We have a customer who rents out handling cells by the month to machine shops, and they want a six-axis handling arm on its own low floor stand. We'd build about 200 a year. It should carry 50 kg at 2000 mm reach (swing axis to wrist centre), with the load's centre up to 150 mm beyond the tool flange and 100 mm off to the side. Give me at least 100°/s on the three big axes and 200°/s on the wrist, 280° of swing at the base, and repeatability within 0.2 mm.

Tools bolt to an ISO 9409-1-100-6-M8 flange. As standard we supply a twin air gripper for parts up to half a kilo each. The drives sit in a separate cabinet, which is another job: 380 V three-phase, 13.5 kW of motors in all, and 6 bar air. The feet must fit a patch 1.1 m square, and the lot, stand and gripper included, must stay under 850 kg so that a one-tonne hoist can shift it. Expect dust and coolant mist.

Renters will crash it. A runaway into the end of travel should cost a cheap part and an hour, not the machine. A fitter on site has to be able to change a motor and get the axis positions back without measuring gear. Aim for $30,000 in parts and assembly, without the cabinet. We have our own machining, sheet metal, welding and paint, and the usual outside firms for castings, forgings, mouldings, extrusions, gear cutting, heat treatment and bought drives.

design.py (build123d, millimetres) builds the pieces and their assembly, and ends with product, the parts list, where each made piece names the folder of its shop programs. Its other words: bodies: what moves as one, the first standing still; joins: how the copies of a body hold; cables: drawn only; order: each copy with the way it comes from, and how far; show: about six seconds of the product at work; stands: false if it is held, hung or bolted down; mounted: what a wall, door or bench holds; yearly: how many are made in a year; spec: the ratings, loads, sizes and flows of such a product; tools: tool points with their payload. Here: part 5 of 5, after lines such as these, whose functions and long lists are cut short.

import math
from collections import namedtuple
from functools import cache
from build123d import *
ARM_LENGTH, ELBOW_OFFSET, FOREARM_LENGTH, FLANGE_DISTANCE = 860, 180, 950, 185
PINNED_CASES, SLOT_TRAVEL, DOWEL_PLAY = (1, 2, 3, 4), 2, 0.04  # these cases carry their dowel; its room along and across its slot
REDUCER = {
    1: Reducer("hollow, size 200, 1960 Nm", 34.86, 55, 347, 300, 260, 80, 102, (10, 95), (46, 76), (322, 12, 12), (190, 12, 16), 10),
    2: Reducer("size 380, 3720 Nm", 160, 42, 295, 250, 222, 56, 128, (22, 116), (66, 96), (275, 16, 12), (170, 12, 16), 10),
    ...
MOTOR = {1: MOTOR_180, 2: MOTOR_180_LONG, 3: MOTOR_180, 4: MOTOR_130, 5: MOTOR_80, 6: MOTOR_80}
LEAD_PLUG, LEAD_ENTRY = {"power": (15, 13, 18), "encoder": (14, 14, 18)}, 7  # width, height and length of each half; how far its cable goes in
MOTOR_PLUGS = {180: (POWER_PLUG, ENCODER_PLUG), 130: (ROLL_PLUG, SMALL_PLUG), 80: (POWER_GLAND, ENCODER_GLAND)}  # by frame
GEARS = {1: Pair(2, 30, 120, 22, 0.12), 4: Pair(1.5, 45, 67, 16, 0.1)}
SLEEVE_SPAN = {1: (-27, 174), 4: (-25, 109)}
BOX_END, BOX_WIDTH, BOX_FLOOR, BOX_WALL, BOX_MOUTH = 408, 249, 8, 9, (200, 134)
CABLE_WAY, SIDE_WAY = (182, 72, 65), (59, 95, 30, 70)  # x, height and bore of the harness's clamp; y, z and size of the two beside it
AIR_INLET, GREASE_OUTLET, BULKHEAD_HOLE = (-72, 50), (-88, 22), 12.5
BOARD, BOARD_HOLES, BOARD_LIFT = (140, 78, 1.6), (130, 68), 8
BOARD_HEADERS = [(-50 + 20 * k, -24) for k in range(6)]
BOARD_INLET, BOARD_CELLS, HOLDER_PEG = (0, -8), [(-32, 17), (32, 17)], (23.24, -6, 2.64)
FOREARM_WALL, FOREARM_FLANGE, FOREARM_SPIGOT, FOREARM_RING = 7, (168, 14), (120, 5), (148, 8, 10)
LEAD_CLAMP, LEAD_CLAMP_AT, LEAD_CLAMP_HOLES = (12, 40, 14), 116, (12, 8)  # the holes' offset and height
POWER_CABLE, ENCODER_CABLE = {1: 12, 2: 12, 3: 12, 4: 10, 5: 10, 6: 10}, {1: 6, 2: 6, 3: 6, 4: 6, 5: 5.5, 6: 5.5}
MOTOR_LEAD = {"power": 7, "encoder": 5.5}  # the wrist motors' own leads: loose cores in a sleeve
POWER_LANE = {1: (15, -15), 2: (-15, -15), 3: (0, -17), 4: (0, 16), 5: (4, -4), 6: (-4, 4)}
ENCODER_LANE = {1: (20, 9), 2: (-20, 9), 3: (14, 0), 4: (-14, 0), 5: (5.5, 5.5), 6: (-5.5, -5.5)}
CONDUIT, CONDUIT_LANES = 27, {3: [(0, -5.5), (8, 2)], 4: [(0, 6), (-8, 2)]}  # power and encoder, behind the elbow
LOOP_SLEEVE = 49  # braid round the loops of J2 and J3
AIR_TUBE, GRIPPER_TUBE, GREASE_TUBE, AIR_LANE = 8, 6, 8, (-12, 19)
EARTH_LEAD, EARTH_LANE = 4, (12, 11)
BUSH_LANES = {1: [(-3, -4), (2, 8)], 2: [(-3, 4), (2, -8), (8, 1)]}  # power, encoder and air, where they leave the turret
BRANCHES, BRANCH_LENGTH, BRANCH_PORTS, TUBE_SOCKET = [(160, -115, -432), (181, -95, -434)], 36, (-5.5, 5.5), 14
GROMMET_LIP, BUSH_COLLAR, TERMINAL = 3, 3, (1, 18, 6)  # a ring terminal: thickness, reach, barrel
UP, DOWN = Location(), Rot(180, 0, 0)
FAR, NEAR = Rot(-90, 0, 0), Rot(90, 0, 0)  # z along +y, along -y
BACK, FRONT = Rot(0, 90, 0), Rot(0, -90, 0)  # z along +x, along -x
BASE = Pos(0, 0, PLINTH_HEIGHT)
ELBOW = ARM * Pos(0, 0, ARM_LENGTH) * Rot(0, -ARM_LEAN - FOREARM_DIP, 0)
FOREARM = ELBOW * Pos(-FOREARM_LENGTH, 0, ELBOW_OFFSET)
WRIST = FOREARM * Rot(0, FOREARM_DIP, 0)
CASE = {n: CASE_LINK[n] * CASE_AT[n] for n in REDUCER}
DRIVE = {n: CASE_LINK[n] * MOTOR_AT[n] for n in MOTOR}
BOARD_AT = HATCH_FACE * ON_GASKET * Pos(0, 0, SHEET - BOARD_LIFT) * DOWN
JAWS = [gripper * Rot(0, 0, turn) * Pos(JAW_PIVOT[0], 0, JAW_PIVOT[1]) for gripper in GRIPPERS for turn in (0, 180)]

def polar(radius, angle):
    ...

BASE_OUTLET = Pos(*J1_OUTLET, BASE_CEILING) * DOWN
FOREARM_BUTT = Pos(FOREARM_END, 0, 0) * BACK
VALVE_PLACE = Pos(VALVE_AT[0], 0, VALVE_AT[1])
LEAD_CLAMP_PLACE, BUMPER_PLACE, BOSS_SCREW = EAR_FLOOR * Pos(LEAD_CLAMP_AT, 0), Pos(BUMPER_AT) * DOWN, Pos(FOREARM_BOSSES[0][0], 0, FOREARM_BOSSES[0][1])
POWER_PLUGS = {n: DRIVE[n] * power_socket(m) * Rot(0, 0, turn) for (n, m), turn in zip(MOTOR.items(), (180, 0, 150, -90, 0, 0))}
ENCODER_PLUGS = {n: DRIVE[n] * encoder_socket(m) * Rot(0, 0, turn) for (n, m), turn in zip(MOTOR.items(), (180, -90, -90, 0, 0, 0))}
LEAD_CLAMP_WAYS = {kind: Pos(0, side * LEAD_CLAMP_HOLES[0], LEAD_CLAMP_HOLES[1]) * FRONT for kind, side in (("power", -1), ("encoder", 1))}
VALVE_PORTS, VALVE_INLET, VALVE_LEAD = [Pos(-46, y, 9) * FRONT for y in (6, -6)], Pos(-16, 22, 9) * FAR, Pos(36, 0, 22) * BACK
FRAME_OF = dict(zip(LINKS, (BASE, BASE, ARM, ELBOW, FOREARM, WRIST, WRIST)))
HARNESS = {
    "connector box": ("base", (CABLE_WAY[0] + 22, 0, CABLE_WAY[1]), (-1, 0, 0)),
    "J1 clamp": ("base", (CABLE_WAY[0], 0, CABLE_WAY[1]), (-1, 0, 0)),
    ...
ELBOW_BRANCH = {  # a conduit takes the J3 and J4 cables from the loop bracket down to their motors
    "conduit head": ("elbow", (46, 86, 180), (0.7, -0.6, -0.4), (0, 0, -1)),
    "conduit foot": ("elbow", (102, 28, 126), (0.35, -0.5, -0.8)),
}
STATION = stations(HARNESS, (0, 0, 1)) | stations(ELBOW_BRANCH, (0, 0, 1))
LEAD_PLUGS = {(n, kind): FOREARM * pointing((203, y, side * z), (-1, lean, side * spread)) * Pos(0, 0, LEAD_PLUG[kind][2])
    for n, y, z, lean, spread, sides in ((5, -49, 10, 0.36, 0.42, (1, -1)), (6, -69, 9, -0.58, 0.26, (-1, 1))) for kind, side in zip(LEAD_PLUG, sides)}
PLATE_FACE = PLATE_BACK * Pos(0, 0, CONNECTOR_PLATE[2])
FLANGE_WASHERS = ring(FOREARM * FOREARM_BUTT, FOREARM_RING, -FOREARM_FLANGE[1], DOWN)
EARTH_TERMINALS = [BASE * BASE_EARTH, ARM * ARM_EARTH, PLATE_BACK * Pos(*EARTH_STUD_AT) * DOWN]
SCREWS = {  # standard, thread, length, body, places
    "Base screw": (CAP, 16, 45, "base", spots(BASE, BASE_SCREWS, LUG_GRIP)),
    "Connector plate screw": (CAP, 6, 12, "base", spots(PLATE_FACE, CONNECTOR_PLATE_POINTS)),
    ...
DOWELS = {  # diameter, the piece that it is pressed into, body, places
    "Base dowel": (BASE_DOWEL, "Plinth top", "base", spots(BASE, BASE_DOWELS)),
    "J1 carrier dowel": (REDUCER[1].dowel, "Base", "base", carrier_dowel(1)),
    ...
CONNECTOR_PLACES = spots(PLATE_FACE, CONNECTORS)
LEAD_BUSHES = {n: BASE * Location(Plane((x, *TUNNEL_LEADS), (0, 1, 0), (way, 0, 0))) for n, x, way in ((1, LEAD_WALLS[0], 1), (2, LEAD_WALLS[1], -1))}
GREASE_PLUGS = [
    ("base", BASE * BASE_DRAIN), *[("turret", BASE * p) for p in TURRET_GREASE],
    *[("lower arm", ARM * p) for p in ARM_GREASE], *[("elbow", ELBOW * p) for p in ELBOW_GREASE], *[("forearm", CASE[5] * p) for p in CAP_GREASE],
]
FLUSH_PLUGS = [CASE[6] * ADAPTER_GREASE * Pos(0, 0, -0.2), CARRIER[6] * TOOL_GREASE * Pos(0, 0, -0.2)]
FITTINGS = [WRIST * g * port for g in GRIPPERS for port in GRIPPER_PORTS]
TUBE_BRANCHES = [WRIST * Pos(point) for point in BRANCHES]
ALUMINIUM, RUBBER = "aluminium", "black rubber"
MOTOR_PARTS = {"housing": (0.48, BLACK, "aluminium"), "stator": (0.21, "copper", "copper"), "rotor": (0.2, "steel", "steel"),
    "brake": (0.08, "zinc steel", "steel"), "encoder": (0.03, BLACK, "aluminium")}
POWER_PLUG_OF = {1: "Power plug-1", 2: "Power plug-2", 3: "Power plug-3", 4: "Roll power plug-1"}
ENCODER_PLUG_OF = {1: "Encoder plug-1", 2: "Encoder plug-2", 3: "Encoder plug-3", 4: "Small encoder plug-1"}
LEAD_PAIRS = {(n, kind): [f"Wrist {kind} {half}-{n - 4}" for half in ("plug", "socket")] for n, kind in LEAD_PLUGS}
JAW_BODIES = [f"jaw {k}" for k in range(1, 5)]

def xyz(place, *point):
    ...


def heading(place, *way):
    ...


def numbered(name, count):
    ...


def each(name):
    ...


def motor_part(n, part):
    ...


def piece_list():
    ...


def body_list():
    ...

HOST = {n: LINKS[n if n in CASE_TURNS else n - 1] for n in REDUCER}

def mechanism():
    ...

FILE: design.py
def join_list():
    joins = [[plate, "Plinth top-1", "weld"] for plate in numbered("Plinth side", 2) + numbered("Plinth cross plate", 4)]  # MIG fillets
    joins += [[cross, side, "weld"] for cross in numbered("Plinth cross plate", 4) for side in numbered("Plinth side", 2)]
    joins += [[foot, plate, "weld"] for k, foot in enumerate(numbered("Plinth foot", 4))
        for plate in (f"Plinth side-{k % 2 + 1}", f"Plinth cross plate-{1 if k < 2 else 4}")]
    # Dowels are m6 in H7, and each is shut in between two blind holes, or a hole and a slot; they are drawn at their nominal size
    joins += [[dowel, f"{host}-1", "press"] for name, (_, host, _, _) in DOWELS.items() for dowel in each(name)]
    joins += [[standoff, "Battery hatch-1", "press"] for standoff in numbered("Standoff", 4)] + [["Earth stud-1", "Connector plate-1", "press"]]
    joins += [[f"J{n} output seal-1", f"J{n} reducer case-1", "press"] for n in REDUCER]
    joins += [[f"{seal} seal-1", f"{housing}-1", "press"] for seal, housing in (("J1 sleeve", "Turret"), ("J4 sleeve", "Elbow housing"), ("J5 input", "Bend cap"))]
    # Only a bearing's inner ring is tight; its outer ring slides into an H7 seat.
    journals = {"J1 centre": "J1 reducer input", "Pulley": "J5 reducer input", "Pilot": "J5 reducer input", "Trunnion": "Trunnion"}
    joins += [[f"{name} bearing inner-1", f"{journal}-1", "press"] for name, journal in journals.items()]
    joins += [[f"J{n} lead bush-1", "Turret-1", "press"] for n in LEAD_BUSHES] + [["Stop buffer-1", "Stop pin-1", "press"]]
    grommets = {"J1 harness clamp-1": "Base-1", "Turret grommet-1": "Window cover-1", "Arm grommet-1": "Window cover-2", "Arm grommet-2": "Window cover-3",
        "Elbow grommet-1": "Loop bracket-1", "J4 harness clamp-1": "Clamp bracket-1", "Trunnion liner-1": "Trunnion-1"}
    joins += [[grommet, wall, "press"] for grommet, wall in grommets.items()]
    joins += [[tie, "Cable bracket-1", "tie"] for tie in numbered("Harness tie", 2)]
    return joins + [["Cable tie-1", "Forearm-1", "tie"]]


def put(copies, place=UP, way=(0, 0, 1), travel=60):
    """A step: these copies come from that way, in the place's coordinates."""
    names = [copies] if isinstance(copies, str) else copies
    return {"put": [name if name[-1].isdigit() and "-" in name or name[0] == "@" else f"{name}-1" for name in names], "from": heading(place, *way), "travel": travel}


def first(*copies):
    return {"put": put(list(copies))["put"]}


def drive_in(name, part=slice(None), travel=25):
    _, _, length, _, places = SCREWS[name]
    return put(each(name)[part], places[part][0], travel=length + travel)


def forearm_screws():
    """Each washer and screw comes in from the side of the tube, then along it."""
    middle = (FOREARM * FOREARM_BUTT * Pos(0, 0, -FOREARM_FLANGE[1])).position
    return [{"put": [name], "path": [moves(p, 0, 0, along), [round(v, 2) for v in p.position - middle]]}
        for names, along in ((numbered("Flange washer", 8), 6), (each("Forearm screw"), 38)) for name, p in zip(names, FLANGE_WASHERS)]


def fit_bearing(name, place, way=(0, 0, 1)):
    return put([f"{name} bearing inner", f"{name} bearing outer"], place, way, 40)


def fit_cover(name, gasket, place, screws_):
    return [put(gasket, place), put(name, place), drive_in(screws_)]


def press_in(name):
    return put(each(name), DOWELS[name][-1][0], travel=30)


def group(name, *steps_):
    return {"group": name, "steps": list(steps_)}


def reducer_steps(n):
    parts = ("case", "carrier") + ("input",) * (n != 5)  # J5's input gear goes in with its cap
    unit = [f"J{n} reducer {part}" for part in parts] + numbered(f"J{n} main bearing", 2)
    wheel = [put(f"J{n} wheel", CASE[n]), drive_in(f"J{n} wheel screw")] if n in GEARS else []
    bearing = [fit_bearing("J1 centre", CASE[1])] * (n == 1)  # pressed on by its inner ring, on the bench
    dowel = [press_in(f"J{n} case dowel")] * (n in PINNED_CASES)
    return group(f"J{n} reducer", first(*unit), *dowel, put(f"J{n} output seal", CASE[n], OUT),
        put(f"J{n} case O-ring", CASE[n]), put(f"J{n} carrier O-ring", CASE[n], OUT), *wheel, *bearing)


def motor_steps(n, *more):
    ring_ = [put(f"J{n} motor O-ring", DRIVE[n], travel=100)] * (n != 5)
    pinion = [put(f"J{n} pinion", DRIVE[n], travel=100), drive_in(f"J{n} shaft screw")] if n in GEARS else []
    return group(f"J{n} motor", first(*(motor_part(n, part) for part in MOTOR_PARTS)), put(f"J{n} key", DRIVE[n], (1, 0, 0), 20), *ring_, *pinion, *more)


def fit_motor(n):
    fitted = [motor_steps(n), put(f"@J{n} motor", DRIVE[n], OUT, 160), drive_in(f"J{n} motor screw")]
    return fitted + ([] if n in GEARS else [drive_in(f"J{n} shaft screw")])


def fit_plugs(n):
    if n in POWER_PLUG_OF:
        return [put(POWER_PLUG_OF[n], POWER_PLUGS[n], travel=20), put(ENCODER_PLUG_OF[n], ENCODER_PLUGS[n], travel=20)]
    fitted = []
    for kind in LEAD_PLUG:  # latched together in the hand, then laid into the window
        plug, socket = LEAD_PAIRS[n, kind]
        fitted += [group(f"J{n} {kind} plugs", first(socket), put(plug, LEAD_PLUGS[n, kind], travel=12)), put(f"@J{n} {kind} plugs", NEAR, travel=90)]
    return fitted


def moves(place, *way):
    return [round(v, 2) for v in (place * Pos(*way)).position - place.position]


def fit_sleeve(n, travel):
    sleeve = group(f"J{n} sleeve", first(f"J{n} sleeve"), put(f"J{n} sleeve O-ring", CASE[n], travel=SLEEVE_SPAN[n][1] + 30))
    return [sleeve, put(f"@J{n} sleeve", CASE[n], OUT, travel), drive_in(f"J{n} sleeve screw")]


def fit_earth(k, screw):
    return [put(f"Earth terminal-{k}", EARTH_TERMINALS[k - 1], travel=20), drive_in(screw)]


def fit_reducer(n):
    seal = [put(f"J{n} sleeve seal", CASE[n], OUT, 150)] if n in GEARS else []
    return [*seal, reducer_steps(n), put(f"@J{n} reducer", CASE[n], OUT, 150), drive_in(f"J{n} case screw")]


def plug_grease(link):
    return [put(f"Grease plug-{k}", place, travel=20) for k, (body, place) in enumerate(GREASE_PLUGS, 1) if body == link]


OUT = (0, 0, -1)

def order():
    jaws = [step for k, jaw in enumerate(JAWS, 1) for step in (put(f"Finger-{k}", WRIST * jaw, OUT), drive_in("Finger screw", slice(2 * k - 2, 2 * k)))]
    grippers = [
        group(f"gripper {k}", first(f"Gripper body-{k}", f"Gripper jaw-{2 * k - 1}", f"Gripper jaw-{2 * k}"), *jaws[4 * k - 4:4 * k],
              put([f"Air fitting-{2 * k - 1}", f"Air fitting-{2 * k}"], FITTINGS[0], travel=15),
              put(f"Gripper plate-{k}"), drive_in("Gripper screw", slice(2 * k - 2, 2 * k)))
        for k in (1, 2)
    ]
    return [
        group("plinth", first("Plinth top"), put(numbered("Plinth cross plate", 4), way=OUT),
            put(numbered("Plinth side", 2), way=OUT, travel=200), put(numbered("Plinth foot", 4), way=OUT), press_in("Base dowel")),
        {"put": ["@plinth"]},
        group("base casting", first("Base"), press_in("J1 carrier dowel"), *plug_grease("base"), drive_in("Box screw")),
        group("stop", first("Stop pin"), put("Stop buffer", travel=180)),
        group("turret", first("Turret"), *fit_reducer(1), put("@stop", way=OUT, travel=130), drive_in("Stop screw"),
            put("@base casting", way=OUT, travel=120), drive_in("J1 carrier screw"), *fit_sleeve(1, 400),
            put("Hose fitting", way=OUT), *fit_earth(1, "Base earth screw")),
        put("@turret"), drive_in("Base screw"),
        *fit_motor(1), *fit_plugs(1), *fit_reducer(2), *fit_motor(2), *fit_plugs(2),
        put(numbered("Eye plug", 2), travel=25), *fit_cover("Window cover-1", "Window gasket-1", FAR, "Turret window screw"), *plug_grease("turret"),
        group("arm", first("Lower arm"), press_in("J2 carrier dowel"), press_in("J3 carrier dowel"), *plug_grease("lower arm"), *fit_earth(2, "Arm earth screw"),
              *fit_cover(numbered("Window cover", 3)[1:], numbered("Window gasket", 3)[1:], FAR, "Window cover screw")),
        put("@arm", FAR, travel=150), drive_in("J2 carrier screw"),
        group("roll flange", first("Roll flange"), press_in("J4 carrier dowel"), press_in("Forearm dowel")),
        group("elbow", first("Elbow housing"), *fit_reducer(3), *fit_motor(3), *fit_reducer(4), *fit_motor(4),
              put("@roll flange", CASE[4], OUT), drive_in("J4 carrier screw"), *fit_sleeve(4, 160),
              put(["Cable bracket", "Loop bracket"], ELBOW), drive_in("Bracket screw"), *plug_grease("elbow"), *fit_plugs(3), *fit_plugs(4),
              put("J3 warning plate", NEAR), drive_in("J3 plate screw")),
        put("@elbow", NEAR, travel=150), drive_in("J3 carrier screw"),
        put("Forearm", CASE[4], OUT), *forearm_screws(), press_in("J5 case dowel"),
        drive_in("Boss screw"), put("Bumper", FOREARM, OUT), drive_in("Bumper screw"),
        group("flange drive", first("Motor adapter"), press_in("J6 case dowel"), put("Flush plug-1", FLUSH_PLUGS[0], travel=15), motor_steps(6), put("@J6 motor"),
            drive_in("J6 motor screw", travel=150), reducer_steps(6), put("@J6 reducer", way=OUT, travel=80), drive_in("J6 shaft screw")),
        group("tool flange", first("Tool flange"), press_in("J6 carrier dowel"), press_in("Tool dowel"), put("Flush plug-2", FLUSH_PLUGS[1], travel=15)),
        group("wrist", first("Tilting housing"), press_in("J5 carrier dowel"), put("@flange drive", way=OUT, travel=190), drive_in("J6 case screw"),
              put("@tool flange", way=OUT), drive_in("J6 carrier screw"), *fit_cover("Wrist cover", "Wrist gasket", BACK, "Wrist cover screw")),
        group("trunnion", first("Trunnion"), fit_bearing("Trunnion", FAR), put("Trunnion liner", NEAR)),
        put("@wrist", way=OUT, travel=200), put("@trunnion", NEAR), drive_in("Trunnion screw"),
        reducer_steps(5), put("@J5 reducer", FAR, travel=130), drive_in("J5 carrier screw"),
        group("cap", first("Bend cap"), put("J5 input seal", NEAR)),
        # Both bearings are pressed onto the input gear on the bench, with its other end on the anvil; the small one passes the carrier's bore.
        group("input gear", first("J5 reducer input"), put("@cap", FAR), fit_bearing("Pulley", FAR), put("Circlip", FAR, travel=25), fit_bearing("Pilot", NEAR)),
        put("@input gear", FAR, travel=130), drive_in("J5 case screw"), *plug_grease("forearm"),
        {"put": ["Pulley key-1"], "path": [moves(CASE[5], 4, 0, 0), moves(CASE[5], 0, 0, 40)]},
        put("Reducer pulley", FAR), put("End washer-1", FAR), drive_in("J5 input screw"),
        motor_steps(5, put("Motor plate", FAR), drive_in("J5 motor screw", travel=150),
            put("Motor pulley", FAR), put("End washer-2", FAR), drive_in("J5 shaft screw")),
        put("@J5 motor", FAR, travel=200),
        {"put": ["Belt-1"], "in_place": "threaded"},  # an endless belt, laid over both pulleys while the motor is slid forward
        put(numbered("Slot washer", 4), FAR), drive_in("Motor plate screw"),
        # The cables are drawn in now, and wired to their plugs; then the slit clamps, bushes and grommets go round them
        put("J1 harness clamp", BACK, travel=BOX_END - CABLE_WAY[0] + 30),
        *[put(f"J{n} lead bush", p, travel=15) for n, p in LEAD_BUSHES.items()],
        put("Turret grommet", FAR, travel=15), put(numbered("Arm grommet", 2), FAR, travel=15), put("Elbow grommet", STATION["loop bracket"], travel=15),
        group("roll clamp", first("Clamp bracket"), put("J4 harness clamp", STATION["J4 clamp"], travel=15)),
        put("@roll clamp", NEAR), drive_in("Clamp bracket screw"), *fit_plugs(5), *fit_plugs(6), put("Lead clamp", NEAR), drive_in("Lead clamp screw"),
        *fit_cover("Belt cover", "Belt gasket", FAR, "Belt cover screw"), *fit_cover("Cable cover", "Cable gasket", NEAR, "Cable cover screw"),
        *fit_cover("Turret cover", "Turret gasket", NEAR, "Turret cover screw"),
        put("J2 warning plate", NEAR), drive_in("J2 plate screw"),
        group("connectors", first("Connector plate"), put("Earth stud", BACK, travel=25), put("Earth terminal-3", FRONT, travel=25), put("Earth nut", FRONT, travel=25),
              *[put([f"Connector housing-{k}", f"Connector hood-{k}", *numbered("Connector latch", 4)[2 * k - 2:2 * k]], BACK) for k in (1, 2)],
              drive_in("Connector screw"), put(["Air inlet", "Grease outlet"], BACK), put(numbered("Bulkhead nut", 2), FRONT, travel=30)),
        *fit_cover("@connectors", "Connector gasket", BACK, "Connector plate screw"),
        group("hatch", first("Battery hatch"), put(numbered("Standoff", 4), FAR, travel=15), put("Encoder board", NEAR), drive_in("Board screw")),
        *fit_cover("@hatch", "Hatch gasket", FAR, "Hatch screw"),
        put("Valve", FOREARM), drive_in("Valve screw"), *[{"put": [tie], "in_place": "tied"} for tie in ["Cable tie-1", *numbered("Harness tie", 2)]],
        group("bracket", first("Gripper beam"), put("Gripper stem"), drive_in("Beam screw"), put("Gripper disc"), drive_in("Stem screw")),
        put("@bracket", way=OUT), drive_in("Tool screw"),
        *grippers, put("@gripper 1", way=OUT), put("@gripper 2", way=OUT), drive_in("Gripper plate screw"), put(numbered("Tube branch", 2), way=OUT),
    ]


# Electrics. The main breaker, the six drives with their overload trips, the safety relay and the fused supplies stand in the controller's cabinet.
#   Motor power, three phases and earth from each drive, 380 V: upper connector, then one cable to each motor.
#     Its frame holds three 4-pole modules, 40 A 830 V, for J1, J2 and J3, and one 12-pole module, 10 A 400 V, for J4 to J6: 24 contacts for 18 phases and 6 earths.
#     J1 and J3 3 kW, 8 A, 24 A peak; J2 4.5 kW, 12 A, 36 A peak: 12 mm cables, 4 x 2.5 mm2, to the 46 A angled plugs.
#     J4, J5 and J6 1 kW, 3 A, 9 A peak: 10 mm torsion cables, 4 x 0.75 mm2, to the 13 A plugs.
#   Earth: each motor's core bonds the link that carries it; base, lower arm and connector plate have a 2.5 mm2 lead and a screw or stud each.
#   Brakes, 24 V, 3.5 A in all, one output of each drive: a 12-pole module in the lower connector, a lead to the upper one's back,
#     then two more cores in each power cable.
#   Encoders, 5 V, 0.15 A each, and their data pairs: two 17-pole modules in the lower connector, encoder board J7, then J1 to J6 and a shielded cable each.
#   Encoder backup, 3.6 V, 0.3 mA: two lithium cells on the encoder board, each through a fuse and a diode, in the same cables.
#   Gripper valve, 24 V, 0.13 A, a digital output: a 4 mm cable that leaves the controller's cable at the lower connector's hood.
#   The stop buttons act on the cabinet's safety relay, which takes torque off all drives and lets the brakes close.
#   Air, 0.6 MPa: inlet at the base, orange tube to the valve, two blue tubes that each branch to both grippers.
LEAVES_AT = {1: "J1 sleeve", 2: "J1 sleeve", 3: "loop bracket", 4: "loop bracket", 5: "J4 clamp", 6: "J4 clamp"}


def via(body, point, way, frame=None):
    frame = frame or FRAME_OF[body]
    return [body, xyz(frame, *point), heading(frame, *way)]


def ends_at(body, place):
    return via(body, (0, 0, 0), OUT, place)


def starts_at(body, place):
    return via(body, (0, 0, 0), (0, 0, 1), place)


def outlet(place, plug):
    return place * Pos(plug.outlet, 0, plug.reach) * (BACK if plug.outlet else UP)


def in_harness(lane, last, start="connector box"):
    names = list(HARNESS)
    return [starts_at(HARNESS[name][0], STATION[name] * Pos(*lane)) for name in names[names.index(start):names.index(last) + 1]]


def in_conduit(lane):
    return [starts_at("elbow", STATION[name] * Pos(*lane)) for name in ELBOW_BRANCH]


def in_bush(n, k):
    return starts_at("turret", LEAD_BUSHES[n] * Pos(*BUSH_LANES[n][k], BUSH_COLLAR / 2))


def coil(body, frame, radius, pitch, quarters):
    """Turns about the frame's z axis, from its x axis on."""
    return [via(body, (*polar(radius, 90 * k), pitch * k / 4), (*polar(2 * math.pi * radius, 90 * k + 90), pitch), frame) for k in range(quarters + 1)]


def lead_end(n, kind, side):
    """The entry in the back of an in-line socket (side -1) or plug (side 1)."""
    length = LEAD_PLUG[kind][2]
    return [starts_at("forearm", LEAD_PLUGS[n, kind] * Pos(0, 0, z)) for z in sorted((side * length, side * (length - LEAD_ENTRY)))]


def power_tail(n):
    if n > 4:
        return lead_end(n, "power", -1)
    return {
        1: [via("turret", (2, -95, 418), (0, -1, 0)), in_bush(1, 0), via("turret", (108, -161, 406), (1, 0, 0))],
        2: [via("turret", (-26, -92, 412), (0, -1, 0)), in_bush(2, 0), via("turret", (-148, -150, 420), (-1, 0.1, 0.2))],
        3: [*in_conduit(CONDUIT_LANES[3][0]), via("elbow", (144, 48, 58), (0.3, 0.75, -0.6)),
            via("elbow", (158, 72, 1), (0.1, -0.2, -0.95)), via("elbow", (162, 35, -34), (0, -1, -0.15))],
        4: [*in_conduit(CONDUIT_LANES[4][0]), via("elbow", (104, -40, 98), (-0.1, -1, 0)),
            via("elbow", (80, -130, 104), (-0.6, -0.8, 0)), via("elbow", (5, -185, 104), (-1, -0.15, 0))],
    }[n] + [ends_at(HOST[n], outlet(POWER_PLUGS[n], MOTOR_PLUGS[MOTOR[n].frame][0]))]


def encoder_tail(n):
    if n > 4:
        return lead_end(n, "encoder", -1)
    return {
        1: [via("turret", (16, -100, 432), (0, -1, 0)), in_bush(1, 1),
            via("turret", (108, -140, 440), (0.6, 0, 0.8)), via("turret", (119, -124, 510), (0.2, 0.3, 1))],
        2: [via("turret", (-38, -98, 433), (0, -1, 0)), in_bush(2, 1), via("turret", (-112, -148, 465), (0, 0, 1))],
        3: [*in_conduit(CONDUIT_LANES[3][1]), via("elbow", (116, -40, 108), (0.05, -1, 0.05)), via("elbow", (112, -118, 96), (-0.1, -0.85, -0.5))],
        4: [*in_conduit(CONDUIT_LANES[4][1]), via("elbow", (104, -30, 78), (0, -1, -0.3)), via("elbow", (103, -106, 62), (-0.1, -0.9, -0.4)),
            via("elbow", (66, -148, 46), (-1, -0.15, 0.3)), via("elbow", (30, -176, 150), (0.1, 0, 1))],
    }[n] + [ends_at(HOST[n], outlet(ENCODER_PLUGS[n], MOTOR_PLUGS[MOTOR[n].frame][1]))]


def motor_leads():
    """J5's leads go round their motor. J6's are clamped in the ear, and each lies in a half loop that follows the bend axis"""
    runs = []
    for (kind, d), side, glands, gland in zip(MOTOR_LEAD.items(), (1, -1), (POWER_PLUGS, ENCODER_PLUGS), MOTOR_PLUGS[80]):
        y = (FOREARM.inverse() * glands[5]).position.Y
        round_motor = [((155, -16, 40), (0, 0.8, 0.6)), ((189, 10, 54), (1, 0.3, 0)), ((256, y - 14, 52), (1, 0.25, 0)), ((282, y - 4, 26), (0, 0.25, -1)),
            ((256, y, 0), (-1, 0, 0))]
        half_loop = [((49, -98, 37), (-1, 0, 0.35)), ((-17, -98, 61), (-1, 0, 0)), ((-52, -100, 27), (0.15, 0, -1))]
        mirrored = lambda rows, hand: [via("forearm", *((x, y, hand * z) for x, y, z in row)) for row in rows]
        clamp = [starts_at("forearm", FOREARM * LEAD_CLAMP_PLACE * LEAD_CLAMP_WAYS[kind] * Pos(0, 0, z)) for z in (-LEAD_CLAMP[0], LEAD_CLAMP[0])]
        runs += [
            (d, [*lead_end(5, kind, 1), *mirrored(round_motor, side), ends_at("forearm", outlet(glands[5], gland))]),
            (d, [*lead_end(6, kind, 1), *clamp, *mirrored(half_loop, -side), via("wrist", (9 * side, 29, 59), (0.1 * side, -1, -0.1), glands[6]),
                ends_at("wrist", glands[6] * Pos(0, 0, 28)), ends_at("wrist", outlet(glands[6], gland))]),
        ]
    return runs


def sleeves():
    """Braid round the two loops, and the conduit behind the elbow."""
    loops = [in_harness((0, 0), last, start) for start, last in (("J2 sleeve", "J2 loop in"), ("J3 loop out", "J3 loop in"))]
    return [(LOOP_SLEEVE, loop) for loop in loops] + [(CONDUIT, in_conduit((0, 0)))]


def air_lines():
    valve, inlet = FOREARM * VALVE_PLACE, PLATE_FACE * Pos(*AIR_INLET, -20) * DOWN
    recoil = FOREARM * Location(Plane((505, 106, 30), x_dir=(0, 0, 1), z_dir=(-1, 0, 0)))
    supply = [
        starts_at("base", inlet), *in_harness(AIR_LANE, "J1 sleeve"), via("turret", (-46, -98, 421), (0, -1, 0)), in_bush(2, 2),
        via("turret", (-119, -170, 510), (0.05, -0.2, 1)), via("turret", (-80, -170, 715), (0.25, 0, 1)), via("turret", (-3, -170, 940), (0.3, 0.1, 1)),
        via("forearm", (581, -100, -310), (0, 0.1, 1)), via("forearm", (578, -76, 0), (-0.05, 0.1, 1)), via("forearm", (552, -20, 72), (-0.45, 0.88, 0.15)),
        *coil("forearm", recoil, 32, 18, 11),  # pays out as the arm stretches and rolls
        via("forearm", (400, 58, 82), (-1, -0.1, 0.1)), ends_at("forearm", valve * VALVE_INLET),
    ]
    lines = [{"d": AIR_TUBE, "finish": "#f0521e plastic", "through": supply}]
    for k, (port, branch) in enumerate(zip(VALVE_PORTS, TUBE_BRANCHES)):
        tubes = [[  # it hangs in a bow beside the forearm, which pays out as the wrist bends and turns
            starts_at("forearm", valve * port), via("forearm", (290 + 16 * k, -75 - 4 * k, 58 - 4 * k), (0.2, -0.8, -0.5)),
            via("forearm", (358 + 28 * k, -230 - 4 * k, -50), (0.25, -0.55, -0.8)),
            via("forearm", (410 + 26 * k, -228 + 15 * k, -280 + 15 * k), (-0.15, 0.5, -0.85)),
            via("flange", (28, -20, -28), (-0.8, 0.6, -0.1), branch), starts_at("flange", branch), starts_at("flange", branch * Pos(0, 0, TUBE_SOCKET)),
        ]]
        for y, fitting in zip(BRANCH_PORTS, FITTINGS[k::2]):
            mouth = branch * Pos(0, y, BRANCH_LENGTH)
            tubes.append([starts_at("flange", mouth * Pos(0, 0, -TUBE_SOCKET)), starts_at("flange", mouth), ends_at("flange", fitting * Pos(0, 0, 20))])
        lines += [{"d": GRIPPER_TUBE, "finish": "#1e5fd0 plastic", "through": points} for points in tubes]
    return lines


def earth_leads(connector):
    ends = [p * Pos(TERMINAL[1], 0, TERMINAL[2] / 2) * BACK for p in EARTH_TERMINALS]
    runs = [
        [starts_at("base", connector * Pos(26, 11)), via("base", (185, SIDE_WAY[0], 112), (-1, 0, 0)), ends_at("base", ends[0])],
        [starts_at("base", connector * Pos(-26, 11)), *in_harness(EARTH_LANE, "J2 loop"),
            via("lower arm", (-80, 250, 100), (0.6, -0.5, 0.6)), ends_at("lower arm", ends[1])],
        [starts_at("base", connector * Pos(-35, 11)), via("base", (62, -26, 26), (-1, 0.7, -0.1), EARTH_TERMINALS[2]), ends_at("base", ends[2])],
    ]
    return [{"d": EARTH_LEAD, "finish": "#8fae22 plastic", "through": points} for points in runs]


def cables():
    runs = []
    power, signal = (p * Pos(0, 0, -10) * DOWN for p in CONNECTOR_PLACES)
    board = BASE * BOARD_AT * Pos(0, 0, BOARD[2])
    for n in MOTOR:  # the board's leads lie in bows, so that the hatch comes 150 out with them
        bow = via("base", (262, -46 - 5 * n, 30 + 7 * n), (-1, 0, 0))
        runs.append((POWER_CABLE[n], [starts_at("base", power * Pos(13 * n - 45.5, 0, 0)), *in_harness(POWER_LANE[n], LEAVES_AT[n]), *power_tail(n)]))
        runs.append((ENCODER_CABLE[n], [starts_at("base", board * Pos(*BOARD_HEADERS[n - 1])), bow, *in_harness(ENCODER_LANE[n], LEAVES_AT[n]), *encoder_tail(n)]))
    bow = [via("base", (363, -2, 68), (0, -1, 0.25)), via("base", (325, -42, 84), (-1, 0, 0.2)), via("base", (286, -3, 88), (0, 1, 0))]
    runs.append((8, [starts_at("base", signal * Pos(-28, 0)), via("base", (362, 10, 92), (0, 0, 1)), ends_at("base", power * Pos(-28, -11))]))
    runs.append((10, [starts_at("base", signal), *bow, ends_at("base", board * Pos(*BOARD_INLET))]))
    runs.append((4, [
        starts_at("base", CONNECTOR_PLACES[1] * Pos(72, 0, 58) * BACK),
        *coil("base", BASE * Pos(370, 270, 2.2), 100, 4.2, 7),  # spare turns that follow J1 round
        via("base", (500, 150, 40), (0.5, -0.5, 0.7)), via("base", (514, 100, 150), (-0.1, -0.3, 1)),
        via("base", (378, -20, 477), (-0.5, -0.25, 0.85)), via("base", (164, -100, 883), (-0.45, -0.05, 0.9)),
        via("forearm", (660, -105, -275), (-0.2, 0, 1)), via("forearm", (606, -105, -20), (-0.45, 0.15, 0.9)),
        via("forearm", (530, -58, 60), (-0.8, 0.5, 0.45)), *[ends_at("forearm", FOREARM * VALVE_PLACE * VALVE_LEAD * Pos(0, 0, z)) for z in (0, -LEAD_ENTRY)],
    ]))
    runs.append((GREASE_TUBE, [starts_at("base", BASE * BASE_OUTLET * Pos(0, 0, 18)), via("base", (90, -54, 112), (1, -0.1, 0)),
        via("base", (200, -SIDE_WAY[0], 112), (1, 0, 0)), ends_at("base", PLATE_FACE * Pos(*GREASE_OUTLET, -20) * DOWN)]))
    return [{"d": d, "finish": RUBBER, "through": points} for d, points in runs + motor_leads() + sleeves()] + earth_leads(power) + air_lines()


def moved(seconds, jaws, *angles):
    return {"move": {**{f"J{n}": a for n, a in enumerate(angles, 1)}, **dict.fromkeys(JAW_BODIES, jaws)}, "seconds": seconds}


product = {
    "name": "Six-axis handling robot",
    "yearly": 200,
    "pieces": piece_list(),
    "bodies": body_list(),
    "joins": join_list(),
    **mechanism(),
    "tools": [{"on": "Tool flange-1", "at": xyz(WRIST, 0, 0, -FLANGE_DISTANCE), "payload_kg": 50}],
    "cables": cables(),
    "order": order(),
    "show": [
        moved(1.2, 80, -45, -62, 38, 0, 24, 45),
        moved(0.8, 80, -45, -80, 40, 0, 40, 45),
        moved(0.4, 0, -45, -80, 40, 0, 40, 45),
        moved(0.9, 0, -30, -36, 45, 0, -9, 0),
        moved(1.5, 0, 70, -45, 40, 90, 60, -90),
        moved(1.1, 0, 70, -75, 38, 0, 37, -135),
        moved(0.4, 80, 70, -75, 38, 0, 37, -135),
        moved(1.3, 0, 0, 0, 0, 0, 0, 0),
    ],
    "stands": False,
    "mounted": numbered("Plinth foot", 4),
    "spec": {
        "grams": 769000, "volts": 380, "watts": 13500,
        # The air goes on from the inlet through the tubes and the valve to both grippers
        "flows": [{"of": "air", "bar": 6, "in": xyz(PLATE_FACE, *AIR_INLET, 52), "out": xyz(PLATE_FACE, *AIR_INLET, -18), "bore": 4}],
    },
}
